**Kick-off: driverless transfer cart for production lines**

We build handling equipment to order, usually one or two carts per customer. Customers keep asking for a battery powered AGV that carries a pallet or a heavy tool from station to station, so that no forklift has to drive along the line. Their own forklifts or cranes set the load on its flat deck and take it off. We expect to build 40 a year.

**Load and size**
- Payload 3,000 kg, on pallets of 1,200 × 800 or 1,200 × 1,000 mm, which may be set down anywhere on the deck.
- At most 2.1 m long and 1.4 m wide over everything that sticks out. Load surface no higher than 800 mm.
- At most 1,200 kg empty. A crane must be able to lift it.

**Travel**
- Indoors, on dry concrete, in both directions.
- Ramps of 4%. Floors twist by up to 15 mm per metre of width between the cart's two ends. Keep 30 mm clear of the floor.
- At least 0.5 m/s laden.
- Corners within an outer swept radius of 3 m.
- An 8-hour shift on one charge, at 48 V and a mean draw of 600 W.
- Customers' lines have magnetic guide tape, RFID floor tags and WLAN.

**Safety and service**
- ISO 3691-4 applies. The cart must detect a person ahead and stop within 400 mm, laden and downhill.
- An emergency stop within reach on each side.
- A cart with a flat battery must still be movable by hand.
- Electricians must reach the controls without a crane.

This is middle-priced capital equipment. Cost matters, but downtime costs the customer more, so wearing and electrical parts should be obtainable from the trade. Processes and suppliers are open.

## Design

**1. Load cases: a pallet in the corner and a start on the ramp**

The deck is 1,575 × 1,075 mm. A 1,200 × 800 pallet can therefore stand 187 mm off centre lengthwise and 137 mm sideways. With about 1,000 kg of cart, the worst driven wheel carries 1,630 kg and the steered axle 2,470 kg. A centred load puts 1,000 kg on each wheel.

Starting on the ramp takes 4,000 × (9.81 × 0.04 + 9.81 × 0.015 + 0.15) = 2,760 N.

**2. Four wheels on a floor that isn't flat**

Two driven wheels stand at end A and two steered wheels at end B, with a wheelbase of 1,245. I weigh two other layouts:
- *One steered wheel in the middle.* It would carry 2,470 kg on a tyre rated 2,500, which leaves hardly any margin.
- *Castors, steered by speed difference.* They swing round at every reversal, and that pushes the cart off its tape.

Four wheels on a rigid frame would leave one hanging, so the steered pair sits on a rocker. It tilts ±1.5° before its rubber buffers meet the rails, or 26 mm per metre.

The rocker is a 100 × 100 × 5 tube. At its bored middle it sees 12.1 kN × 402 mm / 38,300 mm³ = 127 MPa, against 355 for S355. Its 50 mm pin runs in bronze bushes at 24.2 kN / (2 × 50 × 50) = 4.8 MPa. The pin's clevis is one piece, so both cheeks can be bored in line.

**3. Driving without loading the gearbox**

Each driven wheel needs 2,760 × 0.18 / 2 = 248 N m. A 1 kW motor with a 100:1 planetary gearbox gives 3.18 × 100 × 0.86 = 273 N m at 30 rpm, or 0.57 m/s.

A wheel fixed to the gearbox shaft would hang 16 kN on it. Instead the hub runs on two taper roller bearings on a hollow spindle, and a 35 mm half shaft inside carries torque only. At the bearing shoulder the spindle sees 16 kN × 42 mm / 14,500 mm³ = 46 MPa. The same spindle serves all four wheels.

**4. Steering at standstill**

Each pivot passes through the middle of its tyre, so rolling resistance doesn't turn the wheel. Scrubbing a 100 mm tyre takes about 0.8 × 12,100 N × 0.025 m = 242 N m at worst.

A 400 W motor drives through 60:1 and an 18-tooth pinion on a 108-tooth slewing ring: 1.27 × 60 × 6 × 0.88 = 402 N m at 50°/s. The ring's ball race takes the wheel load.

The wheel hangs on a one-sided leg, so it comes off outward. The leg is 20 thick and sees about 108 MPa in bending at its clamp holes (12.1 kN × 90 mm / 10,100 mm³), its gussets not counted. The controller stops at 45°, limit switches act at 47° and a 40 mm pin stops the knuckle at 49°.

**5. A frame and deck that part in one lift**

The rails are 100 × 60 × 5 tube. A centred payload gives about 115 MPa at their bored middle. A pallet at the deck's edge puts 64% of the payload on one rail, which makes about 150. The deck is 10 mm plate on flat ribs, with a 16 mm rubber mat. Four M20 and four M10 screws hold it, all from above. Four M20 eyes lift the whole cart, or the deck alone once those screws are out.

**6. Eight hours, and controls within reach**

600 W × 8 h = 4.8 kWh. A 48 V, 150 Ah lithium iron phosphate battery holds 7.2 kWh and sits low between the axles.

Controls under the deck would need a crane for about 200 kg of steel and rubber. They stand on a sheet-metal panel instead, which slides out through the left door once its four screws are out and two harness plugs are pulled.

**7. Leads past swinging wheels**

Toward end B, motor power and the 24 V trunk run in a duct left of the battery, and the other signals in one on the right. Twelve grommets lead to end B and nine to end A. Each of the three leads to a knuckle hangs in a free loop between a grommet under the rocker and one on the knuckle, about 230 above the floor.

**8. Stopping before a person**

Three safety ultrasonic heads watch each end and a laser scanner each side. They feed a safety controller in two channels, as do the two stop switches. These sit at the top of the side panels, 630 mm above the floor. On the doors they would be at 199, and a standing person would have to stoop.

The spring brakes give 2 × 400 / 0.18 = 4,440 N. Downhill, 3,460 N of net force remains for 4,000 kg, or 0.87 m/s². The cart stops in 184 mm, plus 85 for an assumed 0.15 s of reaction.

The middle head sees the full lane only from 340 mm ahead, and the corner heads face outward, so alone they would miss a leg close in front of the end when the cart starts. A foam bumper therefore spans each end below the heads, 1,180 wide and standing out 94 past them. It reports through the heads' evaluation unit. A missed leg is at most 340 − 94 = 246 mm from the bumper, so the drives keep to 0.12 m/s for the first 300 mm after a standstill. From that speed the cart rolls 18 mm in the 0.15 s and brakes in 8, or in 23 if only one wheel grips. That makes 41 at most, and the bumper yields 50 after it switches.

A brake release with its own 24 V inlet frees a dead cart.

**9. A shell that covers the tyres**

The shell is 2.5 mm sheet. Its arches have a radius of 147 against the tyre's 180, so the wheel bolts can be reached while most of the tread stays covered. The radio antenna sits behind an ABS cover, because steel would screen it.

**Making, at 40 carts a year**
- Frame and rocker: S355 tube, sawn, drilled in jigs and welded. Seats for bushes, slewing rings and steered spindles are machined after welding, because welding distorts them.
- Plates and brackets: laser-cut S355. Clevis: flame-cut and milled.
- Shell: DC01, laser-cut, bent and powder coated.
- Wheel cores: grey iron. Hubs: ductile iron. Both are sand-cast with stock on the turned seats. One core serves both axles, turned over.
- Spindles, half shafts and rocker pin: turned 42CrMo4.
- Steering pinions: 16MnCr5, hobbed and case-hardened.
- Pinion guards: printed PETG, as 80 a year don't pay for a mould.
- Edges: a laser leaves them sharp enough to cut a hand. All laser-cut sheets and plates, the cable ducts and the panel box with its grips among them, have their edges rounded by machine before bending or welding.
- Bought: drive and steering sets, slewing rings, bearings, seals, press-on tyres, battery, sensors, bumpers and electrical units.

**Assembly**
1. Weld and paint the frame. Fit ducts, grommets, scanner bays and scanners.
2. Press the outer dowels into each loose slewing ring, with the anvil under the toothed ring, so that no force passes through the balls.
3. Build the steering axle on the bench, lift it in from below and screw its clevis on from above.
4. Fit driven spindles, drive sets, hubs and wheels.
5. Slide in the wired panel, lay the leads and lower the battery.
6. Fit the sides and plug in their stop switches, then fit doors, end covers with their bumpers, and belly covers.
7. Screw on the deck and press in its plugs. Zero the steering and try every stop channel.

For service, the deck comes off for the battery or a drive set, and a side panel for a wheel. Both end covers have to come off before a side panel, as they hide its outermost foot screws. The lead to its stop switch is unplugged through the open door.

**Check against the brief**
- Payload 3,000 kg: to be load-tested; the stresses worked out above for S355 stay under half its yield. Fatigue at the bosses welded into the bored rails and rocker is to be worked out before release.
- Pallets: met, both sizes fit the deck with their 1,200 side lengthwise.
- Size: met, 2,072 × 1,240 over bumpers and stop knobs, and with the load surface at 723; 2,100 × 1,400 and 800 are allowed.
- Empty mass: about 1,000 kg estimated; to be weighed.
- Crane lifting: met, DIN 580 rates an M20 eye at 860 kg up to 45°, so two of the four carry 1,200 kg, with 101 MPa in their M10 screws.
- Ramp: met for torque, 273 N m against 248. The margin is only a tenth. Grip is to be tested: with the pallet in a corner over end B, the lighter driven wheel carries about 350 kg and needs a friction of 0.4 to pull its half.
- Twisted floor: met, 26 mm per metre against 15.
- Floor clearance: met on the level, 40 mm under the tag readers against 30. Not shown at the foot of a 4% ramp, where about 33 remain and tyre squash and wear can use up the 3 to spare: the readers must sit higher, or a wear limit be worked out.
- Speed: met, 0.57 m/s against 0.5, in both directions.
- Swept radius: met, about 2.80 m against 3 at the corners of end B's bumper.
- Shift: met at 600 W, 4.8 kWh against the 5.8 above the 20% at which the cart goes to charge. Below 83% of its capacity the battery must be replaced; the mean draw is to be tested.
- Tape, tags and WLAN: met, with two tape sensors, two tag readers and a radio.
- Stopping: about 270 mm calculated, if both driven wheels grip and the heads, with their 120-degree beams, see past the bumper; to be tested, above all with the pallet in a corner over end B, where the lighter one may slide. If it gave no grip, 515 + 85 = 600 mm would miss the 400. Its grip, with the weight shift in braking, must be worked out first; if it falls short, the steered wheels need brakes. For a person close in front of an end, whom the heads can miss, 41 mm calculated after the bumper switches; its force on a leg is to be tested.
- ISO 3691-4: to be assessed.
- Emergency stops: one on each side, 630 mm above the floor, where a standing person needs 600 or more; reach to be tested.
- Moving a dead cart by hand: to be tested. It needs an outside 24 V supply, and rolling takes about 150 N empty or 590 N laden, plus the gearboxes' drag. Laden, that is too much for one person, so the buyer must say whether the load may come off first.
- Crane-free access to the controls: met, the panel slides out 745 mm.
- Parts from the trade: met for tyres, bearings, seals and electrical units; missed for the rocker bushes, pinions and strip boards, which catalogue parts must replace.
- Cost: not costed.

Still open:
- The steering has no brake, so it holds its angle only under power. A stop switch cuts that on the move, and the wheels may swerve: the steering motors need spring brakes.

Trade-off I accept:
- After each standstill the cart creeps for 2.5 s, until its bumper has passed what the heads can miss.

design.py (build123d, millimetres) builds the pieces and their assembly, and ends with product, the parts list, where each made piece names the folder of its shop programs. Its other words: bodies: what moves as one, the first standing still; joins: how the copies of a body hold; joints: a tree, each at 0 in the pose drawn; stops: copies that meet at the end of a range; couples: gears, screws, belts and cables; rolls: how it runs on the floor; cables: drawn only; order: each copy with the way it comes from, and how far; show: about six seconds of the product at work; along: threaded on before the wire is fixed; carries: the load of its use; yearly: how many are made in a year; spec: the ratings, loads, sizes and flows of such a product; drives: what moves each axis; tools: tool points with their payload. Part 1 of 4:

FILE: design.py
"""Battery powered pallet transfer AGV, 3 t: two driven wheels at end A (-x), two steered wheels on a rocker at end B (+x)."""

import math
from functools import cache

from build123d import *


# ---------------------------------------------------------------- sizes

SIDES = (-1, 1)  # left (-y), right (+y); the right side repeats the left
PITCH = {3: 0.5, 4: 0.7, 5: 0.8, 6: 1.0, 8: 1.25, 10: 1.5, 12: 1.75, 16: 2.0, 20: 2.5}
CLEAR = {3: 3.4, 4: 4.5, 5: 5.5, 6: 6.6, 8: 9, 10: 11, 12: 13.5, 16: 17.5, 20: 22}
ROOMY = {5: 7, 6: 8}  # under flanged heads, so that sheet can be set 1 mm each way on the welded frame


def polar(radius, count, start=0):
    return [at_angle(radius, start + k * 360 / count) for k in range(count)]


def at_angle(radius, degrees):
    return (radius * math.cos(math.radians(degrees)), radius * math.sin(math.radians(degrees)))


def grid(xs, ys):
    return [(x, y) for x in xs for y in ys]


def both(size):
    return (-size, size)


# Axes
WHEEL_R, WHEEL_W = 180, 100
DRIVE_X, DRIVE_Y = -630, 502
STEER_X, STEER_Y = 615, 402
STEER_RANGE, STEER_LIMIT, STEER_STOP = 45, 47, 49  # controller, switches, pin
WHEELBASE = STEER_X - DRIVE_X
OUTER_LOCK = round(math.degrees(math.atan2(WHEELBASE, WHEELBASE / math.tan(math.radians(STEER_RANGE)) + 2 * STEER_Y)))  # both wheels turn about one point
ROCKER_RANGE = 1.5
DRIVE_RATIO, STEER_RATIO = 100, 60

# Shell
SHEET, BEND_R = 2.5, 3
HALF_L, HALF_W = 840, 590
SHELL_LOW, SHELL_TOP = 60, 680
SHELL_MID, SHELL_HALF = (SHELL_LOW + SHELL_TOP) / 2, (SHELL_TOP - SHELL_LOW) / 2
INNER_W = HALF_W - SHEET
ARCH_R = 147
OPENING_X, OPENING_TOP = (-376, 163), 340
END_HALF_W = 537
END_A, END_B = (43, 45, 50), (109, 77, 62)  # depth, height of the slopes, width of the bottom flange
SEAM, MITRE_GAP = 0.5, 2.3
TOP_FLANGE = 56
LAMP_Z, LAMP_H, LAMP_W, LAMP_BASE, LAMP_STUDS = 405, 116, 50, 4, both(35)
SONAR_Z = 245
BUMPER, BUMPER_Z, BUMPER_STUDS, BUMPER_PLUG = (2 * HALF_W, 120, 120), 140, grid((-450, -150, 150, 450), (25,)), (-195, 25)  # its plug faces the sonar monitor's port
STRIP_L, STRIP_H = 594, 30
STRIP_STUDS, STUD_FOOT = both(313), 23
LENS_L, LENS_H, LENS_T, LENS_PROUD = 500, 10, 8, 4
HOUSING_L, HOUSING_H, HOUSING_T, RECESS = 660, 50, 20, 10
STRIP_BOARD, STRIP_BOARD_HOLES, STRIP_PLUG = (520, 32), grid((-240, -80, 80, 240), both(11)), -33
BOARD_T = 1.6
HATCH, HATCH_T, HATCH_Z, HATCH_WINDOW, HATCH_HOLES = 170, 8, 499, 110, grid(both(70), both(70))
FOOT_W, FOOT_L, FOOT_H, FOOT_Y = 30, 28, 35, 570  # outboard of the driven treads
STRIKE_W, STRIKE_H, STRIKE_LAP = 30, 160, 7  # its edge meets the latch bolt's ramp

# Doors and scanner bays
DOOR_X, DOOR_Z, DOOR_H, DOOR_FLANGE = (-374, -6), 199, 274, 32
HINGE_X, HINGE_Y, HINGE_HOLE, DOOR_RANGE = -22, 571, 8.5, 104
STOP_X, STOP_Z, STOP_PLATE = -190, 630, 80  # on the side panels, for a standing person's hand
LATCH_X, LATCH_CUT, LATCH_STUDS, LATCH_THROW = -341, (27.5, 38.5), grid((0,), both(30)), 11
BAY_T, BAY_R, BAY_X, BAY_BACK, BAY_LEFT, EAR_R = 4, 4, (-3, 165), 458, 540, 12
HINGE_GAP, STOP_STROKE, STOP_TURN = 2.1, 4, 45
BAY_HALF = DOOR_H / 2 - SHEET - HINGE_GAP
BAY_SCREWS, BAY_ACCESS = both(90), 16
SCANNER_X, SCANNER_TOP, SCANNER = 87, 331, (140, 120, 166)
SCANNER_HOLES = grid(both(50), (0, 100))

# Deck
DECK_L, DECK_W, DECK_T, MAT_T = 1575, 1075, 10, 16
RIB_W, RIB_T = 75, 8
FRAME_TOP = 689
DECK_Z = FRAME_TOP + RIB_T
MAT_TOP = DECK_Z + DECK_T + MAT_T
PLUG_D, PLUG_T, PLUG_SUNK = 41, 5, 0.5  # the pallet lies on the mat alone

# Frame: cold-formed tube to EN 10219
WALL, PLATE = 5, 20
WALL_SCREW = 5  # a thread in a wall is one diameter long
RAIL_W, RAIL_H, RAIL_Y = 60, 100, 500
CROSS_X = (-750, -480, 0, 480, 750)
END_X = CROSS_X[-1]
RAIL_L, CROSS_L = 2 * END_X + RAIL_W, 2 * RAIL_Y - RAIL_W
FRAME_UNDER = FRAME_TOP - RAIL_H
SILL_W, SILL_H, SILL_L, SILL_X = 60, 40, 1160, (-410, 195)
FLOOR_LOW = SHELL_LOW + SHEET
FLOOR_TOP = FLOOR_LOW + SILL_H
TIE_X, TIE_W = 820, 40
POST_L = FRAME_UNDER - FLOOR_TOP
TAIL_POST_L = POST_L + 60  # it laps the end member's outer face
FLOOR_RAIL_Y, KEEL_Y = 320, 130
FLOOR_RAIL_X = (SILL_X[0] + SILL_W / 2, SILL_X[1] - SILL_W / 2)
KEEL_A_X = (TIE_W / 2 - TIE_X, SILL_X[0] - SILL_W / 2)
KEEL_B_X = (710, TIE_X - TIE_W / 2)
DECK_BOLTS, LIFT_POINTS = grid((0,), both(RAIL_Y)) + grid(both(END_X), (0,)), grid(both(END_X), both(RAIL_Y))
BOSS_D, BOSS_L, BOSS_THREAD = 35, 112, 40
LIFT_D, LIFT_HEAD, LIFT_WELD = 33, (40, 20), 4  # the head seats an eye bolt M20 to DIN 580
LIFT_THREAD, LIFT_SINK, LIFT_BORE, LIFT_PAD = 34, 45, 12, 50
LUG_W, LUG_L, LUG_T, LUG_HOLE = 40, 45, 8, 28
SIDE_LUGS, END_LUGS = (-720, -240, 240, 720), (-440, 0, 440)
SIDE_SCREW_Y, END_SCREW_X = RAIL_Y + RAIL_W / 2 + LUG_HOLE, END_X + RAIL_W / 2 + LUG_HOLE
TIE_SCREWS = (-490, 0, 490)
EYE_Y = (-415, -330, 330, 415)
BELLY_T = 2
BELLY_A, BELLY_A_HOLES = (-735, -445, 395), grid((-700, -480), both(KEEL_Y))
BELLY_B, BELLY_B_HOLES = (-375, 160, 350), grid((-340, -107, 125), both(FLOOR_RAIL_Y))
GUIDE_X, READER_Y, READER_HOLES = (-760, 730), both(352), both(35)
NODE_Y, NODE_HOLES = 135, both(85)
DUCT_T, DUCT_W, DUCT_H, DUCT_FLANGE, DUCT_Y = 1.5, 80, 55, 26, 365  # beside the battery, which lifts out between them
DUCT_X, DUCT_SCREWS, DUCT_WINDOW = (-30, 510), both(55), (365, 440, 66)
CABLE_PLATE_T, GROMMET_HOLE = 3, 22
CABLE_PLATE_X, DRIVE_CABLE_PLATE_X = CROSS_X[3] - RAIL_W / 2 - CABLE_PLATE_T, CROSS_X[1] + RAIL_W / 2
TRUNK_Y, TRUNK_Z = 75, 572  # over the rocker, and tied under the end members
# The cables to end A: diameter, and y and z of their grommet.
WAYS_A = {
    "left drive": (11, (-140, 450)), "right drive": (11, (140, 475)), "left brake": (6, (-81, 520)), "right brake": (6, (81, 460)), "left encoder": (6, (-47, 510)), "right encoder": (6, (47, 490)),
    "antenna": (6, (0, HATCH_Z)), "trunk A": (9, (TRUNK_Y, TRUNK_Z)), "sonar A": (6, (-TRUNK_Y, 560)),
}
# The cables to end B: diameter, y and z of their grommet, lane and height in their duct (power left, signals right), and x and z at which they cross the cart.
WAYS_B = {
    "trunk B": (9, (-TRUNK_Y, TRUNK_Z), (20 - DUCT_Y, 28), (404, 500)), "sonar B": (6, (TRUNK_Y, TRUNK_Z), (DUCT_Y - 28, 34), (404, 512)),
    "left motor": (9, (-20, 396), (-DUCT_Y - 20, 0), (404, 470)), "right motor": (9, (16, 364), (-DUCT_Y, 14), (391, 485)),
    "left feedback": (6, (-16, 428), (DUCT_Y + 21, 0), (418, 486)), "right feedback": (6, (16, 428), (DUCT_Y + 28, 8), (418, 475)),
    "left angle": (6, (-16, 364), (DUCT_Y + 14, 26), (380, 472)), "right angle": (6, (20, 396), (DUCT_Y + 6, 16), (404, 462)),
    "left limit 1": (4, (-225, 498), (DUCT_Y - 2, 22), (391, 498)), "left limit 2": (4, (-260, 520), (DUCT_Y - 8, 41), (380, 520)),
    "right limit 1": (4, (260, 520), (DUCT_Y - 20, 12), (426, 520)), "right limit 2": (4, (225, 498), (DUCT_Y - 14, 12), (426, 498)),
}

# Axles, measured outward from the face that carries the spindle
WHEEL_S = 82
DRIVE_FACE = DRIVE_Y - WHEEL_S
SPIGOT_D, SPINDLE_BORE, SPINDLE_D, SEAL_D = 70, 45, 60, 75
SPINDLE_FLANGE, SPINDLE_HOLES = 14, polar(52, 6, 30)
BEARING_D, BEARING_W, BEARING_S = 95, 23, (40, 96)  # taper roller bearing 32012
CUP_SEAT = BEARING_D - 0.06  # P7, because the cups turn under the load
TAB_WASHER_T, TAB_SLOT, NUT_END = 1.5, (9, 4), 110  # tab washer MB12 to DIN 5406, and the width and depth of the slot for its inner tab
HUB_START, HUB_FLANGE_D, HUB_FLANGE_T, HUB_BARREL_D, HUB_SHOULDER_D = 27, 246, 18, 124, 85
DRIVE_FLANGE_S, DRIVE_FLANGE_HOLES = (112, 127.5), polar(58, 6, 30)
FLANGE_HEXAGON, HALF_SHAFT_D, HALF_SHAFT_S = 55, 35, (-108, *DRIVE_FLANGE_S)
HALF_SHAFT_AF = FLANGE_HEXAGON + 0.06  # pressed in, so that it has no play to hammer in
CARRIER_END = -12
KEY, KEY_S = (10, 8, 90), -60  # parallel key to DIN 6885 A
GEARBOX_HOLES = grid(both(62), both(62))
GASKET_T = 0.5

# Wheels and hubs
PILOT_D, WHEEL_HOLES = 176, polar(110, 6)
RIM_R, RIM_IN, BAND_BORE, BAND_PRESS = 143, 128, 270, 0.2  # press-on tyre 360/100-270
WEB = (-20, -4)
DRIVE_SEAT, STEER_SEAT = WHEEL_S + WEB[0], WHEEL_S - WEB[1]
DRIVE_HUB_END, STEER_HUB_END, HUB_STEP = 134, 101, (150, 2)
COVER_D, COVER_T, COVER_HOLES = 140, 7, polar(58, 2)
COVER_S = DRIVE_FLANGE_S[1] + GASKET_T
CAP_D, CAP_END, CAP_HOLES = 116, 130, polar(52.5, 4, 45)

# Steering units, about the pivot with +y inboard
MODULE, RING_TEETH, PINION_TEETH, BACKLASH = 3, 108, 18, 0.15
MESH = MODULE * (RING_TEETH + PINION_TEETH) / 2
KNUCKLE_Z, KNUCKLE_R, LEG_W = 369, 125, 170
KNUCKLE_TOP = KNUCKLE_Z + PLATE
FACED, RING_SEAT, SPINDLE_SEAT = 2, (86, 127), 134  # what is milled off each seat after welding, the radii of the ring's and the diameter of the spindle's
RING_Z = KNUCKLE_TOP - FACED
LEG_CLAMPS = grid(both(35), (90,))  # holes that hold the leg while its seat is milled
LEG_NOTCH = 20  # the leg's seams stop short of the two ring screws that stand over it
ENCODER_ANGLE = 40
MOTOR_AT, ENCODER_AT = (0, MESH), at_angle(MESH, ENCODER_ANGLE)
MOTOR_PILOT, MOTOR_HOLES = 60, grid(both(40), both(40))
ENCODER_PILOT, ENCODER_HOLES = 36, grid(both(26), both(26))
GUSSET_T, GUSSET_X, GUSSET = 10, 64, (65, 130)
RING_H, RING_STEP, RACE_R = 40, 6, 124
INNER_R, OUTER_R = 106, 142
INNER_HOLES, OUTER_HOLES = polar(INNER_R, 8, 22.5), polar(OUTER_R, 6)
INNER_DOWELS, OUTER_DOWELS = [at_angle(INNER_R, a) for a in (-45, -135)], polar(OUTER_R, 2, 90)
FLAG_LEAD = 3  # a switch sees the flag so many degrees before their middles meet
LIMIT_HOLES = [at_angle(INNER_R, 180 + a) for a in both(STEER_LIMIT + FLAG_LEAD)]
TEETH_Z, TEETH_W, PINION_W = RING_Z + 8, 30, 36
STOP_PIN_R, STOP_PIN_D, STOP_SPIGOT, STOP_PLAY = 58, 40, 25, 1
GUARD_R, GUARD_H, GUARD_T, GUARD_HOLES = 38, 54, 2.4, [at_angle(MESH, a) for a in (58, 70)]
PAD_Z, PAD_T, PAD_R = RING_Z + RING_STEP + RING_H, PLATE - FACED, 160
PINION_BORE, ENCODER_BORE = (22, 6, 13.8), (12, 4, 7.8)  # bore, keyway width and reach, to DIN 6885
LOOPS, LOOP_DROP = {"motor": (9, -55), "feedback": (6, 55), "angle": (6, 85)}, 55  # each lead's diameter, and the x of its grommets
KNUCKLE_LOOP_Y, ROCKER_LOOP_Y, LOOP_LOW = 246, 342, 230

# Rocker
BEAM, BEAM_L = 100, 1010
ROCKER_Z = PAD_Z + PAD_T + BEAM / 2
PIN_D, BUSH_D, BUSH_L, BUSH_FLANGE_D = 50, 58, 50, 70
ROCKER_BOSS_D, ROCKER_BOSS_L = 75, 130
CLEVIS_L, CLEVIS_W, CLEVIS_GAP, END_PLAY = 196, 100, 150, 0.6
CLEVIS_FOOT, CLEVIS_LAND, CLEVIS_TOP, CLEVIS_BRIDGE, CLEVIS_RELIEF = -48, 38, 99, 35, 3
CLEVIS_SCREWS, CLEVIS_DOWELS = grid(both(60), both(30)), grid((0,), both(35))
CLEVIS_SEAT = (END_X - CROSS_X[3] - RAIL_W, 160)
BUSH_FLANGE = (CLEVIS_GAP - ROCKER_BOSS_L - END_PLAY) / 2
PIN_X = (-CLEVIS_L / 2 - 22, CLEVIS_L / 2 + 4)
KEEPER_T, KEEPER_H, KEEPER_BITE, KEEPER_HOLES = 8, 32, 8, grid(both(32), (-33,))
BUFFER_Y, BUFFER_H = 480, 25
NIPPLE_ACCESS = 20

# Battery and electrical panel
BATTERY_X, BATTERY, BATTERY_HOLES = 205, (320, 520, 360), grid(both(120), both(276))
TRAY_T = 8
BATTERY_Z = FLOOR_TOP + TRAY_T
PANEL_X, PANEL_W, PANEL_L, PANEL_T, PANEL_H = -205, 300, 960, 3, 50
PANEL_HOLES, PANEL_STOP = grid(both(135), both(460)), (138, 270)  # the panel comes out 745, until its far wall meets the stop screws
SLIDE_T, SLIDE_PLAY, SLIDE_FOOT, SLIDE_LIP, LIP_L, SLIDE_FLARE = 4, (1, 2), 30, 24, 880, (30, 20)
SLIDE_X, SLIDE_H = PANEL_W / 2 + SLIDE_PLAY[0] + SLIDE_T, PANEL_H + SLIDE_PLAY[1] + 2 * SLIDE_T
PANEL_Z = FLOOR_TOP + SLIDE_T
PANEL_FLOOR = PANEL_Z + PANEL_T
DIN_ROWS, DIN_L, DIN_H, DIN_HOLES = (115, 220), 250, 7.5, both(90)  # top-hat rail to EN 60715
SOCKET_H, HOOD_H = 10, 70
CLINCH = {4: (5.4, 7.9), 5: (6.4, 8.7)}  # hole and body of a self-clinching nut
PORTS = {"stud": 22, "power": 26, "signal": 12, "gland": 18, "small gland": 11}  # the boot over an M8 stud, plugs for 70 A and for 4 A, and cable glands
END_ROW = 375  # the units from here outward face their door
# The panel's units: body, places on the panel's floor, and rows of ports, each of one kind. A harness plug takes the room of the empty rows.
UNITS = {
    "Power socket": ((130, 110, 45), [(-64, -END_ROW)], [("gland",), ("gland",), ("gland", "left stop", "left scanner", "battery", "minus", "plus"), ("gland", "left drive", "right drive", "left motor", "right motor", "trunk B")]),
    "Isolator": ((76, 70, 110), [(44, -395)], [("stud", "charge", "in", "out"), ("signal", "tap in", "tap out")]),
    "Charge socket": ((42, 70, 110), [(108, -395)], [("stud", "plus"), ("stud", "minus"), ("signal", "pilot")]),
    "Contactor": ((76, 56, 70), [(-90, -272), (-8, -272)], [("stud", "out", "in"), ("signal", "tap out", "coil", "tap in")]),
    "Fuse box": ((90, 56, 50), [(84, -272)], [("stud", "in", "out"), ("signal", "tap")]),
    "Precharge": ((60, 56, 40), [(-95, -192)], [("signal", "in", "coil", "out")]),
    "Bus block": ((180, 60, 40), [(38, -194)], [("stud", "return", "minus", "plus", "charge"), ("power", "left drive", "right drive", "left steering", "right steering")]),
    "Traction drive": ((124, 80, 50), [(-67, -100), (-67, 8)], [("signal", "encoder", "logic", "bus in", "bus out"), ("power", "motor", "supply")]),
    "Steering drive": ((124, 80, 40), [(67, -100), (67, 8)], [("signal", "bus out", "bus in", "logic", "feedback", "angle", "limit 1", "limit 2"), ("power", "supply", "motor")]),
    "Buzzer": ((44, 44, 40), [(68, 305)], [("signal", "in")]),
    "Signal socket": ((130, 110, 45), [(-64, END_ROW)], [
        ("small gland",), ("small gland",), ("small gland", "right stop", "right scanner", "sonar B", "right brake", "left brake", "right encoder", "left encoder", "antenna", "sonar A"),
        ("small gland", "right limit 1", "right limit 2", "left limit 2", "left limit 1", "right angle", "left angle", "left feedback", "right feedback", "trunk A")]),
    "Service box": ((120, 70, 110), [(68, 395)], [("signal", "brakes", "safety", "vehicle", "left brake", "right brake")]),
}
RAIL_UNITS = {
    "Converter": ((56, 90, 90), [(-92, DIN_ROWS[0])], [("signal", "plus", "minus"), ("signal", "out")]),
    "Terminal block": ((64, 60, 45), [(-28, DIN_ROWS[0])], [("signal", "left drive", "right drive", "left steering", "right steering"), ("signal", "radio", "vehicle", "safety", "in")]),
    "Safety controller": ((110, 90, 90), [(64, DIN_ROWS[0])], [
        ("signal", "precharge", "coil 1", "coil 2", "bus", "pilot"), ("signal", "left stop", "left scanner", "supply", "link"), ("signal", "right stop", "right scanner", "sonar A", "sonar B", "service", "brakes")]),
    "Vehicle controller": ((150, 90, 70), [(20, DIN_ROWS[1])], [("signal", "trunk B", "supply", "battery", "link"), ("signal", "radio", "trunk A", "buzzer", "service")]),
    "Radio": ((50, 90, 70), [(-90, DIN_ROWS[1])], [("signal", "supply", "antenna"), ("signal", "link")]),
}
NODE_PORTS = {"trunk": TRUNK_Y - NODE_Y, "strip": -40, "lamp -": -20, "lamp +": 0, "guide": 20, "reader -": 40, "reader +": 60}
MONITOR_PORTS = {"safety": NODE_Y - TRUNK_Y, "sonar": 30, "sonar +": 0, "sonar -": -30, "bumper": -60}
NODE_H = 26


# ---------------------------------------------------------------- features

def level(z):
    return Plane.XY.offset(z)


def span(ends):
    return ends[1] - ends[0]


def middle(ends):
    return (ends[0] + ends[1]) / 2


def block(xs, ys, zs, mode=Mode.ADD):
    with Locations((middle(xs), middle(ys), middle(zs))):
        Box(abs(span(xs)), abs(span(ys)), abs(span(zs)), mode=mode)


def rounds(spots, d, plane, height, mode=Mode.ADD):
    with BuildSketch(plane) as circles:
        with Locations(*spots):
            Circle(d / 2)
    extrude(circles.sketch, height, mode=mode)


def holes(spots, d, plane, depth):
    rounds(spots, d, plane, -depth, Mode.SUBTRACT)


def pad(length, width, radius, plane, height, spots=((0, 0),), mode=Mode.ADD):
    with BuildSketch(plane) as shape:
        with Locations(*spots):
            RectangleRounded(length, width, radius)
    extrude(shape.sketch, height, mode=mode)


def chamfered(points):
    """A profile of (radius, z) corners; a third number is that corner's chamfer."""
    out = []
    for k, (r, z, *edge) in enumerate(points):
        for r2, z2, *_ in (points[k - 1], points[(k + 1) % len(points)]) if edge else ():
            share = edge[0] / math.hypot(r2 - r, z2 - z)
            out.append((r + (r2 - r) * share, z + (z2 - z) * share))
        out += [] if edge else [(r, z)]
    return out


def turn(points, mode=Mode.ADD):
    with BuildSketch(Plane.XZ) as profile:
        Polygon(*chamfered(points), align=None)
    revolve(profile.sketch, Axis.Z, mode=mode)


@cache
def turned(*points):
    with BuildPart() as p:
        turn(points)
    return p.part


def sink(tool, spots, plane):
    with Locations(*[plane.location * Pos(*spot) for spot in spots]):
        add(tool, mode=Mode.SUBTRACT)


def tap_drill(size):
    return {8: 6.8, 12: 10.2}.get(size, size - PITCH[size])


def blind_threads(spots, size, plane, depth):
    """Tapped to depth, and drilled three pitches deeper."""
    core, floor = tap_drill(size) / 2, depth + 3 * PITCH[size]
    sink(turned((0, 0), (size / 2, 0), (size / 2, -depth), (core, -depth), (core, -floor), (0, -floor - 0.6 * core)), spots, plane)


def countersinks(spots, size, plane, depth):
    """For screws to ISO 10642."""
    head, hole = 1.15 * size, CLEAR[size] / 2
    sink(turned((0, 0), (head, 0), (hole, hole - head), (hole, -depth), (0, -depth)), spots, plane)


def hexagon(across_flats, plane, height, mode=Mode.ADD):
    with BuildSketch(plane) as shape:
        RegularPolygon(across_flats / 2, 6, major_radius=False)
    extrude(shape.sketch, height, mode=mode)


def tube(xs, width, height):
    """Rectangular tube along x, about that axis."""
    with BuildSketch(Plane.YZ.offset(xs[0])) as section:
        RectangleRounded(width, height, 2 * WALL)
        RectangleRounded(width - 2 * WALL, height - 2 * WALL, WALL, mode=Mode.SUBTRACT)
    extrude(section.sketch, span(xs))


def underside(z):
    return Plane((0, 0, z), (1, 0, 0), (0, 0, -1))


def along(xs):
    return [(x, 0) for x in xs]


def setback(angle, thickness=SHEET, radius=BEND_R):
    return (radius + thickness) * math.tan(math.radians(angle) / 2)


def bend(edge, ends, angle, thickness=SHEET, radius=BEND_R):
    """Bends the sheet up at an edge (x along it, y out of the sheet, z through it), and gives the plane of the flange."""
    hinge = Axis(edge.from_local_coords((0, 0, thickness + radius)), edge.x_dir)
    with BuildSketch(Plane(edge.origin, edge.x_dir, -edge.y_dir)) as section:
        with Locations((middle(ends), thickness / 2)):
            Rectangle(span(ends), thickness)
    revolve(section.sketch, hinge, angle)
    return Plane(edge.location * Pos(0, 0, thickness + radius) * Rot(angle, 0, 0) * Pos(0, 0, -thickness - radius))


def flat(plane, corners, thickness=SHEET):
    with BuildSketch(plane) as outline:
        Polygon(*corners, align=None)
    extrude(outline.sketch, thickness, dir=plane.z_dir)


def flange(edge, ends, length, angle=90, thickness=SHEET, radius=BEND_R):
    plane = bend(edge, ends, angle, thickness, radius)
    flat(plane, [(ends[0], 0), (ends[1], 0), (ends[1], length), (ends[0], length)], thickness)
    return plane


def edge_at(distance, turned_by):
    """An edge of a base that lies on XY: the one toward +y, turned about z."""
    return Plane(Rot(0, 0, turned_by) * Pos(0, distance))


def reverse(plane, distance, thickness):
    """The far edge of a flange, seen from its other face, for a bend the other way."""
    return Plane(plane.from_local_coords((0, distance, thickness)), -plane.x_dir, -plane.z_dir)


def hull(*circles):
    """The outline round circles (x, y, radius), given anticlockwise."""
    touches = []
    for (x1, y1, r1), (x2, y2, r2) in zip(circles, circles[1:] + circles[:1]):
        normal = math.atan2(y2 - y1, x2 - x1) - math.acos((r1 - r2) / math.hypot(x2 - x1, y2 - y1))
        touches.append((normal, [(x + r * math.cos(normal), y + r * math.sin(normal)) for x, y, r in ((x1, y1, r1), (x2, y2, r2))]))
    with BuildSketch() as outline:
        with BuildLine():
            for (x, y, r), (before, _), (after, line) in zip(circles, touches[-1:] + touches, touches):
                CenterArc((x, y), r, math.degrees(before), math.degrees(after - before) % 360)
                Line(*line)
        make_face()
    return outline.sketch


def gear(teeth, first_tooth):
    """Involute teeth of 20 degrees."""
    pitch = MODULE * teeth / 2
    base, tip, root = pitch * math.cos(math.radians(20)), pitch + MODULE, pitch - 1.25 * MODULE
    involute = lambda r: math.degrees(math.sqrt(max((r / base) ** 2 - 1, 0)) - math.acos(min(base / r, 1)))
    half = lambda r: math.degrees((math.pi * MODULE - 2 * BACKLASH) / 4 / pitch) + involute(pitch) - involute(r)
    foot = max(base, root)
    with BuildSketch() as outline:
        with BuildLine():
            for k in range(teeth):
                centre = first_tooth + k * 360 / teeth
                for way in (-1, 1):
                    ThreePointArc(*[at_angle(r, centre + way * half(r)) for r in (foot, (foot + tip) / 2, tip)])
                    if foot > root:
                        Line(at_angle(root, centre + way * half(root)), at_angle(foot, centre + way * half(foot)))
                Line(at_angle(tip, centre - half(tip)), at_angle(tip, centre + half(tip)))
                Line(at_angle(root, centre + half(root)), at_angle(root, centre + 360 / teeth - half(root)))
        make_face()
    return outline.sketch


def sockets(spots, plane, d=16):
    """Keyed sockets, each with its plug pushed home."""
    rounds(spots, d, plane, SOCKET_H)
    pad(3, 3, 0.5, plane, SOCKET_H - 3, [(x, y + d / 2) for x, y in spots])


# ---------------------------------------------------------------- frame

def make_rail():
    with BuildPart() as p:
        tube(both(RAIL_L / 2), RAIL_W, RAIL_H)
        holes(along((-END_X, 0, END_X)), BOSS_D, level(RAIL_H / 2), RAIL_H)
    return p.part


def make_end_member():
    with BuildPart() as p:
        tube(both(CROSS_L / 2), RAIL_W, RAIL_H)
        holes([(0, 0)], BOSS_D, level(RAIL_H / 2), RAIL_H)
    return p.part


DUCT_HOLES = [y + offset for y in both(DUCT_Y) for offset in DUCT_SCREWS]


def make_crossmember():
    with BuildPart() as p:
        tube(both(CROSS_L / 2), RAIL_W, RAIL_H)
        holes(along(DUCT_HOLES), WALL_SCREW, underside(-RAIL_H / 2), WALL)
    return p.part


def make_post():
    with BuildPart() as p:
        tube(both(POST_L / 2), SILL_W, SILL_W)
    return p.part


def make_tail_post():
    """Carries end B's tie from outside the steering units' sweep, and leaves the frame open under the steering axle."""
    with BuildPart() as p:
        tube(both(TAIL_POST_L / 2), SILL_W, SILL_W)
    return p.part


BAY_POST_HOLES = [DOOR_Z + z - FLOOR_TOP - POST_L / 2 for z in BAY_SCREWS]


def make_bay_post():
    with BuildPart() as p:
        tube(both(POST_L / 2), SILL_W, SILL_W)
        holes(along(BAY_POST_HOLES), WALL_SCREW, level(SILL_W / 2), WALL)
    return p.part


def make_sill():
    with BuildPart() as p:
        tube(both(SILL_L / 2), SILL_W, SILL_H)
        holes(along(both(FOOT_Y)), WALL_SCREW, underside(-SILL_H / 2), WALL)
        holes(along(EYE_Y), 21, level(SILL_H / 2), WALL)  # the lifting eyes are stowed here
    return p.part


TIE_UNDER_HOLES = [*TIE_SCREWS, *(y + offset for y in READER_Y for offset in READER_HOLES)]
TIE_TOP_HOLES = [*both(FOOT_Y), *(y + offset for y in both(NODE_Y) for offset in NODE_HOLES)]


def make_tie():
    with BuildPart() as p:
        tube(both(SILL_L / 2), TIE_W, SILL_H)
        holes(along(TIE_UNDER_HOLES), WALL_SCREW, underside(-SILL_H / 2), WALL)
        holes(along(TIE_TOP_HOLES), WALL_SCREW, level(SILL_H / 2), WALL)
    return p.part


FLOOR_RAIL_HOLES = sorted({x for x, _ in BELLY_B_HOLES})
KEEL_A_HOLES, KEEL_B_HOLES = [GUIDE_X[0], *sorted({x for x, _ in BELLY_A_HOLES})], [GUIDE_X[1]]


def floor_tube(xs, screws):
    with BuildPart() as p:
        tube(xs, SILL_W, SILL_H)
        holes(along(screws), WALL_SCREW, underside(-SILL_H / 2), WALL)
    return p.part


def make_floor_rail():
    return floor_tube(FLOOR_RAIL_X, FLOOR_RAIL_HOLES)


def make_drive_keel():
    return floor_tube(KEEL_A_X, KEEL_A_HOLES)


def make_steering_keel():
    """A stub on the tie, for the guide sensor."""
    return floor_tube(KEEL_B_X, KEEL_B_HOLES)


def make_drive_plate():
    """About the axle. Both are welded in on one mandrel, which runs through their bores and holds their faces square to it."""
    with BuildPart() as p:
        block([x - DRIVE_X for x in KEEL_A_X], (FLOOR_LOW - WHEEL_R, FRAME_UNDER - WHEEL_R), (-PLATE, 0))
        pad(220, 180, 40, level(0), -PLATE, [(12, 260)], Mode.SUBTRACT)
        holes([(0, 0)], SPIGOT_D, level(0), PLATE)
        holes(SPINDLE_HOLES + GEARBOX_HOLES, 10, level(0), PLATE)
    return p.part


def make_clevis_seat():
    with BuildPart() as p:
        block(*[both(size / 2) for size in CLEVIS_SEAT], (0, PLATE))
        holes(CLEVIS_SCREWS, CLEAR[16], level(PLATE), PLATE)
        holes(CLEVIS_DOWELS, 12, level(PLATE), PLATE)
    return p.part


def make_lifting_pad():
    with BuildPart() as p:
        pad(LIFT_PAD, LIFT_PAD, 5, level(0), -PLATE)
        holes([(0, 0)], 10, level(0), PLATE)
    return p.part


BOSS_PROFILE = [(0, 0), (BOSS_D / 2 - 0.1, 0, 1), (BOSS_D / 2 - 0.1, -BOSS_L, 1), (0, -BOSS_L)]


def make_deck_boss():
    with BuildPart() as p:
        turn(BOSS_PROFILE)
        blind_threads([(0, 0)], 20, level(0), BOSS_THREAD)
    return p.part


def make_shell_lug():
    with BuildPart() as p:
        block(both(LUG_W / 2), (0, LUG_L), (-LUG_T, 0))
        fillet(p.edges().filter_by(Axis.Z).group_by(Axis.Y)[-1], 8)
        holes([(0, LUG_HOLE)], 6, level(0), LUG_T)
    return p.part


def make_battery_tray():
    with BuildPart() as p:
        pad(BATTERY[0] + 10, BATTERY[1] + 110, 15, level(0), TRAY_T)
        pad(90, 150, 20, level(0), TRAY_T, grid(both(75), (-165, 0, 165)), Mode.SUBTRACT)
        holes(BATTERY_HOLES, 8, level(TRAY_T), TRAY_T)
    return p.part


# In the slide's x and z, which runs from the web's back toward the panel
SLIDE_HOLES = [(y, SLIDE_X - x) for x, y in PANEL_HOLES if x > 0]
LIP_HOLES = grid(both(PANEL_STOP[1]), (SLIDE_X - PANEL_STOP[0],))


def make_panel_slide():
    """A channel whose web lies on XY, with y up. Its lip keeps the drawn panel from tipping, and its flared ends lead the panel in."""
    t, corner = SLIDE_T, setback(90, SLIDE_T, SLIDE_T)
    half = SLIDE_H / 2 - corner
    with BuildPart() as p:
        block(both(PANEL_L / 2), both(half), (0, t))
        flange(edge_at(half, 0), both(LIP_L / 2), SLIDE_LIP - corner, 90, t, t)
        flange(edge_at(half, 180), both(PANEL_L / 2 - t), SLIDE_FOOT - corner, 90, t, t)
        for turned_by in (90, -90):
            flange(reverse(edge_at(0, turned_by), PANEL_L / 2, t), both(half), *SLIDE_FLARE, t, t)
        holes(SLIDE_HOLES, WALL_SCREW, Plane.XZ.offset(SLIDE_H / 2), t)
        holes(LIP_HOLES, WALL_SCREW, Plane.XZ.offset(t - SLIDE_H / 2), t)
    return p.part


def belly_cover(size, screws):
    with BuildPart() as p:
        pad(span(size), 2 * size[2], 15, level(0), BELLY_T, [(middle(size), 0)])
        pad(120, 8, 3.5, level(0), BELLY_T, grid((middle(size),), (-240, -220, -200, 200, 220, 240)), Mode.SUBTRACT)  # cooling air
        holes(screws, ROOMY[WALL_SCREW], level(BELLY_T), BELLY_T)
    return p.part


def make_drive_belly_cover():
    return belly_cover(BELLY_A, BELLY_A_HOLES)


def make_panel_belly_cover():
    return belly_cover(BELLY_B, BELLY_B_HOLES)


def make_cable_duct():
    t, corner = DUCT_T, 2 * DUCT_T
    with BuildPart() as p:
        block(both(span(DUCT_X) / 2), both(DUCT_W / 2 - corner), (0, t))
        for side in (0, 180):
            wall = flange(edge_at(DUCT_W / 2 - corner, side), both(span(DUCT_X) / 2), DUCT_H - 2 * corner, 90, t, t)
            flange(reverse(wall, DUCT_H - 2 * corner, t), both(span(DUCT_X) / 2), DUCT_FLANGE, 90, t, t)
        pad(span(DUCT_WINDOW), DUCT_WINDOW[2], 4, level(0), t, [(middle(DUCT_WINDOW) - middle(DUCT_X), 0)], Mode.SUBTRACT)
        holes(grid([x - middle(DUCT_X) for x in CROSS_X[2:4]], DUCT_SCREWS), ROOMY[WALL_SCREW], level(DUCT_H), t)
    return p.part


def grommet_plate(side, ways):
    """In the cart's y and z, from one side of its outline."""
    with BuildPart() as p:
        flat(level(0), side + [(-y, z) for y, z in reversed(side)], CABLE_PLATE_T)
        fillet(p.edges().filter_by(Axis.Z), 8)
        holes([way[1] for way in ways.values()], GROMMET_HOLE, level(CABLE_PLATE_T), CABLE_PLATE_T)
    return p.part


def make_cable_plate():
    return grommet_plate([(45, 340), (45, 420), (230, 472), (285, 472), (285, FRAME_UNDER + 40)], WAYS_B)


def make_drive_cable_plate():
    return grommet_plate([(170, 425), (170, FRAME_UNDER + 40)], WAYS_A)


# ---------------------------------------------------------------- deck

def make_deck_plate():
    with BuildPart() as p:
        pad(DECK_L, DECK_W, 2, level(0), DECK_T)
        holes(DECK_BOLTS + LIFT_POINTS, PLUG_D, level(DECK_T), DECK_T)
    return p.part


def rib(length):
    block(both(length / 2), both(RIB_W / 2), (0, RIB_T))
    holes([(0, 0)], CLEAR[20], level(RIB_T), RIB_T)


def make_long_rib():
    with BuildPart() as p:
        rib(DECK_L)
        holes(along(both(END_X)), LIFT_D, level(RIB_T), RIB_T)
        sink(turned((0, 0), (LIFT_D / 2 + LIFT_WELD, 0), (0, -LIFT_D / 2 - LIFT_WELD)), along(both(END_X)), underside(0))  # the weld lies in this chamfer
    return p.part


def make_cross_rib():
    with BuildPart() as p:
        rib(DECK_W - 2 * RIB_W)
    return p.part


LIFT_FOOT = FRAME_UNDER - DECK_Z
LIFT_PROFILE = [(0, LIFT_HEAD[1]), (LIFT_HEAD[0] / 2, LIFT_HEAD[1], 0.5), (LIFT_HEAD[0] / 2, 0), (LIFT_D / 2 - 0.1, 0), (LIFT_D / 2 - 0.1, LIFT_FOOT, 3), (0, LIFT_FOOT)]


def make_lifting_pin():
    """Hollow, for a screw that goes in from above. With these screws the eyes lift the cart; without them and the deck bolts, the deck alone"""
    top = level(LIFT_HEAD[1])
    with BuildPart() as p:
        turn(LIFT_PROFILE)
        holes([(0, 0)], 20, top, LIFT_THREAD)
        holes([(0, 0)], tap_drill(20), top, LIFT_SINK)
        holes([(0, 0)], LIFT_BORE, top, LIFT_HEAD[1] - LIFT_FOOT)
    return p.part


def make_mat():
    with BuildPart() as p:
        pad(DECK_L, DECK_W, 2, level(0), MAT_T)
        holes(DECK_BOLTS + LIFT_POINTS, PLUG_D, level(MAT_T), MAT_T)
    return p.part


# ---------------------------------------------------------------- shell

def make_side_panel():
    """Flat, in the cart's x and z."""
    with BuildPart() as p:
        with BuildSketch():
            with Locations((0, SHELL_MID)):
                Rectangle(2 * HALF_L, 2 * SHELL_HALF)
            with Locations(*along((DRIVE_X, STEER_X))):
                SlotCenterToCenter(2 * WHEEL_R, 2 * ARCH_R, rotation=90, mode=Mode.SUBTRACT)
            with Locations((middle(OPENING_X), 0)):
                RectangleRounded(span(OPENING_X), 2 * OPENING_TOP, 2, mode=Mode.SUBTRACT)
        extrude(amount=SHEET / 2, both=True)
        holes([(STOP_X, STOP_Z)], 22.5, level(SHEET / 2), SHEET)
    return p.part


def make_top_strip():
    """The side panel's top flange is welded on, as the brake is shorter than the panel"""
    with BuildPart() as p:
        block(both(HALF_L - TOP_FLANGE - SEAM), (HALF_W - TOP_FLANGE - SIDE_SCREW_Y, INNER_W - SIDE_SCREW_Y), (0, SHEET))
        holes(along(SIDE_LUGS), ROOMY[6], level(SHEET), SHEET)
    return p.part


def make_panel_foot():
    root = INNER_W - FOOT_Y - setback(90)
    with BuildPart() as p:
        block(both(FOOT_W / 2), (INNER_W - FOOT_Y - FOOT_L, root), (0, SHEET))
        fillet(p.edges().filter_by(Axis.Z).group_by(Axis.Y)[0], 8)
        flange(edge_at(root, 0), both(FOOT_W / 2), FOOT_H - setback(90))
        holes([(0, 0)], ROOMY[WALL_SCREW], level(SHEET), SHEET)
    return p.part


def make_strike():
    with BuildPart() as p:
        pad(STRIKE_W, STRIKE_H, 4, level(0), SHEET)
    return p.part


def facet(end, side):
    """The outer face of an end cover's corner, at its middle; z points into the cart."""
    out, depth = HALF_W - END_HALF_W, end[0] - SEAM
    return Pos(side * (END_HALF_W + out / 2), 0, depth / 2) * Rot(0, -side * math.degrees(math.atan2(depth, out)), 0)


def end_cover(end, hatch):
    """A pan: the face lies on XY with y up, and z points into the cart. Its mitres are welded shut, and drawn open as they leave the brake"""
    depth, rise, bottom = end
    out, half_h = HALF_W - END_HALF_W, SHELL_HALF - rise
    slope, slope_l = math.degrees(math.atan2(depth, rise)), math.hypot(depth, rise)
    corner, corner_l = math.degrees(math.atan2(depth - SEAM, out)), math.hypot(depth - SEAM, out)
    base_w, base_h = END_HALF_W - setback(corner), half_h - setback(slope)

    def mitred(half, flare, length, start, stop, root):
        edge = lambda v: half + flare * v / length - MITRE_GAP * math.hypot(1, flare / length)
        side = [(root, 0), (edge(start + 5), 5), (edge(stop), stop - start)]
        return side + [(-u, v) for u, v in reversed(side)]

    with BuildPart() as p:
        block(both(base_w), both(base_h), (0, SHEET))
        for turned_by, width in ((0, TOP_FLANGE), (180, bottom)):
            outline = mitred(END_HALF_W, out, slope_l, setback(slope), slope_l - setback(90 - slope), base_w - 1)
            plane = bend(edge_at(base_h, turned_by), both(base_w - 1), slope)
            flat(plane, outline)
            lip = Plane(plane.location * Pos(0, outline[2][1]))
            flange(lip, both(outline[2][0]), width - setback(90 - slope), 90 - slope)
        for turned_by in (90, -90):
            flat(bend(edge_at(base_w, turned_by), both(base_h - 1), corner), mitred(half_h, rise, corner_l, setback(corner), corner_l - SHEET * out / depth, base_h - 1))
        for side in SIDES:
            inside = Plane(facet(end, side) * Pos(0, 0, SHEET))
            holes([(0, LAMP_Z - SHELL_MID + y) for y in LAMP_STUDS], CLEAR[5], inside, SHEET)
            holes([(0, LAMP_Z - SHELL_MID)], 14, inside, SHEET)
            holes([(0, SONAR_Z - SHELL_MID)], 18.5, inside, SHEET)
        holes([(0, SONAR_Z - SHELL_MID)], 30.5, level(SHEET), SHEET)
        holes(about((0, BUMPER_Z - SHELL_MID), BUMPER_STUDS), CLEAR[8], level(SHEET), SHEET)
        holes(about((0, BUMPER_Z - SHELL_MID), [BUMPER_PLUG]), 14, level(SHEET), SHEET)
        pad(STRIP_L, STRIP_H, 3, level(0), SHEET, mode=Mode.SUBTRACT)
        top, under = (Plane((0, way * SHELL_HALF, depth + HALF_L - x), (1, 0, 0), (0, way, 0)) for way, x in ((1, END_SCREW_X), (-1, TIE_X)))
        holes(along(END_LUGS), ROOMY[6], top, SHEET)
        holes(along(TIE_UNDER_HOLES if hatch else TIE_SCREWS), ROOMY[WALL_SCREW], under, SHEET)
        if hatch:
            pad(HATCH_WINDOW, HATCH_WINDOW, 10, level(0), SHEET, [(0, HATCH_Z - SHELL_MID)], Mode.SUBTRACT)
            holes([(x, HATCH_Z - SHELL_MID + y) for x, y in HATCH_HOLES], CLINCH[5][0], level(SHEET), SHEET)
    return p.part


def make_end_cover_a():
    return end_cover(END_A, hatch=True)


def make_end_cover_b():
    return end_cover(END_B, hatch=False)  # its face repeats end A's strip and sensor


HATCH_EDGE, HATCH_CORNER = 3, 18


def make_square_cover():
    """Plastic, because the antenna lies behind it"""
    with BuildPart() as p:
        pad(HATCH, HATCH, HATCH_CORNER, level(0), HATCH_T)
        fillet(p.edges().group_by(Axis.Z)[-1], HATCH_EDGE)
        countersinks(HATCH_HOLES, 5, level(HATCH_T), HATCH_T)
    return p.part


def make_strip_housing():
    with BuildPart() as p:
        block(both(HOUSING_L / 2), both(HOUSING_H / 2), (0, HOUSING_T))
        pad(STRIP_L, STRIP_H, 4, level(0), RECESS, mode=Mode.SUBTRACT)
        pad(LENS_L, LENS_H, 3.5, level(0), HOUSING_T, mode=Mode.SUBTRACT)
        holes(along(STRIP_STUDS), CLEAR[6], level(HOUSING_T), HOUSING_T)
        rounds(along(STRIP_STUDS), STUD_FOOT + 2, level(0), 2, Mode.SUBTRACT)
        blind_threads(STRIP_BOARD_HOLES, 3, level(HOUSING_T), 6)
    return p.part


def make_strip_lens():
    with BuildPart() as p:
        pad(LENS_L - 0.4, LENS_H - 0.4, 3.3, level(0), LENS_T)
    return p.part


def bare_board(size, screws):
    with BuildPart() as p:
        pad(*size, 2, level(0), BOARD_T)
        holes(screws, 3.2, level(BOARD_T), BOARD_T)
    return p.part


def make_strip_board():
    return bare_board(STRIP_BOARD, STRIP_BOARD_HOLES)


def make_door():
    """In the cart's x, about its own mid-height; z points into the cart. Turned over, it fits the right side."""
    half = DOOR_H / 2 - setback(90)
    with BuildPart() as p:
        block(DOOR_X, both(half), (0, SHEET))
        flange(edge_at(half, 0), DOOR_X, DOOR_FLANGE - setback(90))
        flange(edge_at(half, 180), [-x for x in reversed(DOOR_X)], DOOR_FLANGE - setback(90))
        holes([(HINGE_X, HALF_W - HINGE_Y)], HINGE_HOLE, Plane.XZ.offset(DOOR_H / 2), DOOR_H)
        pad(*LATCH_CUT, 3, level(0), SHEET, [(LATCH_X, 0)], Mode.SUBTRACT)
    return p.part


def make_scanner_bay():
    """The back lies on XY, in the cart's x; z points out of the cart. Its two ears carry the door."""
    t, corner = BAY_T, setback(90, BAY_T, BAY_R)
    pivot, left = HINGE_Y - BAY_BACK - corner, BAY_LEFT - BAY_BACK - corner
    wall_half, reach = BAY_HALF - corner, BAY_X[0] - BAY_R - HINGE_X
    screws = grid(BAY_SCREWS, (RAIL_Y - BAY_BACK - corner,))
    with BuildPart() as p:
        block((BAY_X[0] + corner, BAY_X[1] - corner), both(wall_half), (0, t))
        right = flange(edge_at(BAY_X[1] - corner, -90), both(wall_half), INNER_W - 1 - BAY_BACK - corner, 90, t, BAY_R)
        holes(screws, ROOMY[WALL_SCREW], right.offset(t), t)
        wall = flange(edge_at(-BAY_X[0] - corner, 90), both(wall_half), left, 90, t, BAY_R)
        holes(screws, BAY_ACCESS, wall.offset(t), t)  # for the driver
        for way in SIDES:
            edge = Plane(wall.from_local_coords((way * wall_half, 0, t)), way * wall.y_dir, -wall.z_dir)
            ear = bend(edge, sorted((way * 12, way * left)), 90, t, BAY_R)
            side = [(12, 0), (left, 0), (left + 4, reach - EAR_R), (pivot, reach - EAR_R), (pivot, reach + EAR_R), (12, reach + EAR_R)]
            flat(ear, [(way * u, v) for u, v in side], t)
            rounds([(way * pivot, reach)], 2 * EAR_R, ear, t)
            holes([(way * pivot, reach)], HINGE_HOLE, ear.offset(t), t)
        holes(sorted({(SCANNER_X + x, way * y) for x, y in SCANNER_HOLES for way in SIDES}), CLEAR[6], level(t), t)
    return p.part


# ---------------------------------------------------------------- axles and wheels

SPINDLE_PROFILE = [
    (SPINDLE_BORE / 2, -8, 1), (SPIGOT_D / 2 - 0.02, -8, 1), (SPIGOT_D / 2 - 0.02, 0), (65, 0, 0.5), (65, SPINDLE_FLANGE, 1),
    (SEAL_D / 2, SPINDLE_FLANGE, 1.5), (SEAL_D / 2, BEARING_S[0] - 3), (SEAL_D / 2 - 1.2, BEARING_S[0]), (SPINDLE_D / 2, BEARING_S[0]),
    (SPINDLE_D / 2, NUT_END, 1.5), (SPINDLE_BORE / 2, NUT_END, 1)]
SPINDLE_THREAD = (BEARING_S[1] - 3, NUT_END)  # M60 x 2
TAB_SLOT_L = 2 * (NUT_END - BEARING_S[1]) + TAB_SLOT[0] + 1  # about the spindle's end


def make_spindle():
    """Hollow, for the half shaft; its seats are h6, so that the nut can slide the outer cone"""
    with BuildPart() as p:
        turn(SPINDLE_PROFILE)
        holes(SPINDLE_HOLES, CLEAR[10], level(SPINDLE_FLANGE), SPINDLE_FLANGE)
        with BuildSketch(Plane.XZ.offset(TAB_SLOT[1] - SPINDLE_D / 2)):
            with Locations((0, NUT_END)):
                SlotOverall(TAB_SLOT_L, TAB_SLOT[0], rotation=90)
        extrude(amount=-TAB_SLOT[1], mode=Mode.SUBTRACT)
    return p.part


def hub_profile(seat, end, mouth):
    bore, shoulder, back = CUP_SEAT / 2, HUB_SHOULDER_D / 2, seat - HUB_FLANGE_T
    inner, outer = BEARING_S[0] + BEARING_W, BEARING_S[1] - BEARING_W
    return [(bore, HUB_START, 1), (HUB_BARREL_D / 2, HUB_START, 2), (HUB_BARREL_D / 2, back, 4), (HUB_FLANGE_D / 2, back, 1), (HUB_FLANGE_D / 2, seat, 1),
            (PILOT_D / 2 - 0.03, seat), (PILOT_D / 2 - 0.03, end, 2), *mouth, (bore, outer), (shoulder, outer), (shoulder, inner), (bore, inner)]


DRIVE_HUB_PROFILE = hub_profile(DRIVE_SEAT, DRIVE_HUB_END, [
    (HUB_STEP[0] / 2, DRIVE_HUB_END, 0.5), (HUB_STEP[0] / 2, DRIVE_HUB_END - HUB_STEP[1]), (COVER_D / 2, DRIVE_HUB_END - HUB_STEP[1], 0.5), (COVER_D / 2, DRIVE_FLANGE_S[0]), (CUP_SEAT / 2, DRIVE_FLANGE_S[0], 1)])
STEER_HUB_PROFILE = hub_profile(STEER_SEAT, STEER_HUB_END, [(CUP_SEAT / 2, STEER_HUB_END, 0.5)])
FLANGE_THREAD, COVER_THREAD = 21, 10


def make_drive_hub():
    with BuildPart() as p:
        turn(DRIVE_HUB_PROFILE)
        holes(WHEEL_HOLES, 12, level(DRIVE_SEAT), HUB_FLANGE_T)
        blind_threads(DRIVE_FLANGE_HOLES, 8, level(DRIVE_FLANGE_S[0]), FLANGE_THREAD)
    return p.part


def make_steered_hub():
    with BuildPart() as p:
        turn(STEER_HUB_PROFILE)
        holes(WHEEL_HOLES, 12, level(STEER_SEAT), HUB_FLANGE_T)
        blind_threads(CAP_HOLES, 4, level(STEER_HUB_END), 10)
    return p.part


CORE_R, LEAD_R, LEAD_END = (BAND_BORE + BAND_PRESS) / 2, BAND_BORE / 2 - 0.1, 14 - WHEEL_W / 2  # the band slips on over a short lead

CORE_PROFILE = [(PILOT_D / 2, WEB[0], 1), (RIM_IN - 2, WEB[0], 2), (RIM_IN, -WHEEL_W / 2, 2.5), (LEAD_R, -WHEEL_W / 2, 1), (LEAD_R, LEAD_END), (CORE_R, LEAD_END + 2), (CORE_R, WHEEL_W / 2, 1),
                (RIM_IN, WHEEL_W / 2, 2.5), (RIM_IN - 2, WEB[1], 2), (PILOT_D / 2, WEB[1], 1)]


def make_wheel_core():
    """The deep side shows on the driven wheels, the shallow side on the steered ones. The tyre's steel band is pressed onto its rim."""
    with BuildPart() as p:
        turn(CORE_PROFILE)
        holes(WHEEL_HOLES, CLEAR[12], level(WEB[1]), span(WEB))
    return p.part


KEYWAY_DEPTH, KEYWAY_W = 5, KEY[0] - 0.04  # P9
HALF_SHAFT_R, HEAD_R = HALF_SHAFT_D / 2 - 0.02, 32
HALF_SHAFT_PROFILE = [(0, HALF_SHAFT_S[0]), (HALF_SHAFT_R, HALF_SHAFT_S[0], 1), (HALF_SHAFT_R, HALF_SHAFT_S[1], 2), (FLANGE_HEXAGON / 2 - 1, HALF_SHAFT_S[1]),
                      (HEAD_R, HALF_SHAFT_S[1] + 1.5), (HEAD_R, HALF_SHAFT_S[2], 1), (0, HALF_SHAFT_S[2])]


def make_half_shaft():
    """At the peak of 540 N m its hexagon bears 80 MPa and its key 130"""
    start, _, end = HALF_SHAFT_S
    with BuildPart() as p:
        hexagon(HALF_SHAFT_AF, level(start), end - start)
        turn(HALF_SHAFT_PROFILE, Mode.INTERSECT)
        with BuildSketch(Plane.XZ.offset(KEYWAY_DEPTH - HALF_SHAFT_D / 2)):
            with Locations((0, KEY_S)):
                SlotOverall(KEY[2], KEYWAY_W, rotation=90)
        extrude(amount=-KEYWAY_DEPTH, mode=Mode.SUBTRACT)
    return p.part


FLANGE_SINK = 9
FLANGE_PROFILE = [(FLANGE_HEXAGON / 2, DRIVE_FLANGE_S[0]), (COVER_D / 2 - 0.04, DRIVE_FLANGE_S[0], 1), (COVER_D / 2 - 0.04, DRIVE_FLANGE_S[1], 0.5), (FLANGE_HEXAGON / 2, DRIVE_FLANGE_S[1])]


def make_drive_flange():
    top, thick = level(DRIVE_FLANGE_S[1]), span(DRIVE_FLANGE_S)
    with BuildPart() as p:
        turn([(0, DRIVE_FLANGE_S[0]), *FLANGE_PROFILE[1:3], (0, DRIVE_FLANGE_S[1])])
        hexagon(FLANGE_HEXAGON, top, -thick, Mode.SUBTRACT)
        holes(DRIVE_FLANGE_HOLES, CLEAR[8], top, thick)
        holes(DRIVE_FLANGE_HOLES, 15, top, FLANGE_SINK)
        blind_threads(COVER_HOLES, 5, top, COVER_THREAD)
    return p.part


O_RING_D, O_RING_CORD, O_RING_GROOVE = 137.7, 1.5, (1, 3.15)  # the whole groove lies in the hub's bore, behind its lead-in
COVER_PROFILE = [(0, 0), (COVER_D / 2 - 0.05, 0, 0.5), (COVER_D / 2 - 0.05, COVER_T, 1.5), (0, COVER_T)]


def make_hub_cover():
    with BuildPart() as p:
        turn(COVER_PROFILE)
        turn([(O_RING_D / 2, O_RING_GROOVE[0]), (COVER_D, O_RING_GROOVE[0]), (COVER_D, O_RING_GROOVE[1]), (O_RING_D / 2, O_RING_GROOVE[1])], Mode.SUBTRACT)
        countersinks(COVER_HOLES, 5, level(COVER_T), COVER_T)
    return p.part


def gasket(outside, inside, screws, size):
    with BuildPart() as p:
        turn([(inside / 2, 0), (outside / 2, 0), (outside / 2, GASKET_T), (inside / 2, GASKET_T)])
        holes(screws, CLEAR[size], level(GASKET_T), GASKET_T)
    return p.part


def make_cover_gasket():
    """Shuts the hexagon and the flange's screw holes off from the cover's screws"""
    return gasket(COVER_D - 1, 70, COVER_HOLES, 5)


def make_cap_gasket():
    return gasket(CAP_D, BEARING_D + 0.5, CAP_HOLES, 4)


CAP_SINK, CAP_FACE, CAP_HOLLOW = 12, STEER_HUB_END + GASKET_T, 44.5
CAP_PROFILE = [(0, CAP_END), (CAP_D / 2 - 14, CAP_END), (CAP_D / 2, CAP_END - 5), (CAP_D / 2, CAP_FACE), (CUP_SEAT / 2 - 0.04, CAP_FACE),
               (CUP_SEAT / 2 - 0.04, STEER_HUB_END - 4, 0.5), (CAP_HOLLOW, STEER_HUB_END - 4), (CAP_HOLLOW, CAP_END - 12), (0, CAP_END - 12)]


def make_hub_cap():
    with BuildPart() as p:
        turn(CAP_PROFILE)
        holes(CAP_HOLES, CLEAR[4], level(CAP_END), CAP_END - CAP_FACE)
        holes(CAP_HOLES, 8, level(CAP_END), CAP_SINK)
    return p.part


# ---------------------------------------------------------------- steering and rocker

def about(centre, spots):
    return [(centre[0] + x, centre[1] + y) for x, y in spots]


def make_knuckle_plate():
    """The ring's seat, its dowel holes and both pilots are cut in one set-up of the welded knuckle."""
    top = level(PLATE)
    with BuildPart() as p:
        extrude(hull((0, 0, KNUCKLE_R), (*ENCODER_AT, 50), (*MOTOR_AT, 72)), PLATE)
        with BuildSketch(top):
            Circle(RING_SEAT[1])
            Circle(RING_SEAT[0], mode=Mode.SUBTRACT)
        extrude(amount=-FACED, mode=Mode.SUBTRACT)
        holes([MOTOR_AT], MOTOR_PILOT, top, PLATE)
        holes([ENCODER_AT], ENCODER_PILOT, top, PLATE)
        holes([(0, -STOP_PIN_R)], STOP_SPIGOT, top, PLATE)
        holes(INNER_HOLES + INNER_DOWELS, 10, top, PLATE)
        holes(about(MOTOR_AT, MOTOR_HOLES), 8, top, PLATE)
        holes(about(ENCODER_AT, ENCODER_HOLES) + GUARD_HOLES, 5, top, PLATE)
    return p.part


def make_knuckle_leg():
    """About the axle, from the spindle's seat."""
    face = level(FACED)
    with BuildPart() as p:
        block(both(LEG_W / 2), (0, KNUCKLE_Z - WHEEL_R), (FACED - PLATE, FACED))
        rounds([(0, 0)], LEG_W, face, -PLATE)
        holes([(0, 0)], SPINDLE_SEAT, face, FACED)
        holes([(0, 0)], SPIGOT_D, face, PLATE)
        holes(SPINDLE_HOLES, 10, face, PLATE)
        holes(LEG_CLAMPS, CLEAR[8], face, PLATE)
        holes([(x, KNUCKLE_Z - WHEEL_R) for x, y in INNER_HOLES if y > WHEEL_S], LEG_NOTCH, face, PLATE)
    return p.part


def make_gusset():
    width, height = GUSSET
    with BuildPart() as p:
        flat(level(-GUSSET_T / 2), [(12, 0), (width, 0), (width, -15), (15, -height), (0, -height), (0, -12)], GUSSET_T)
    return p.part
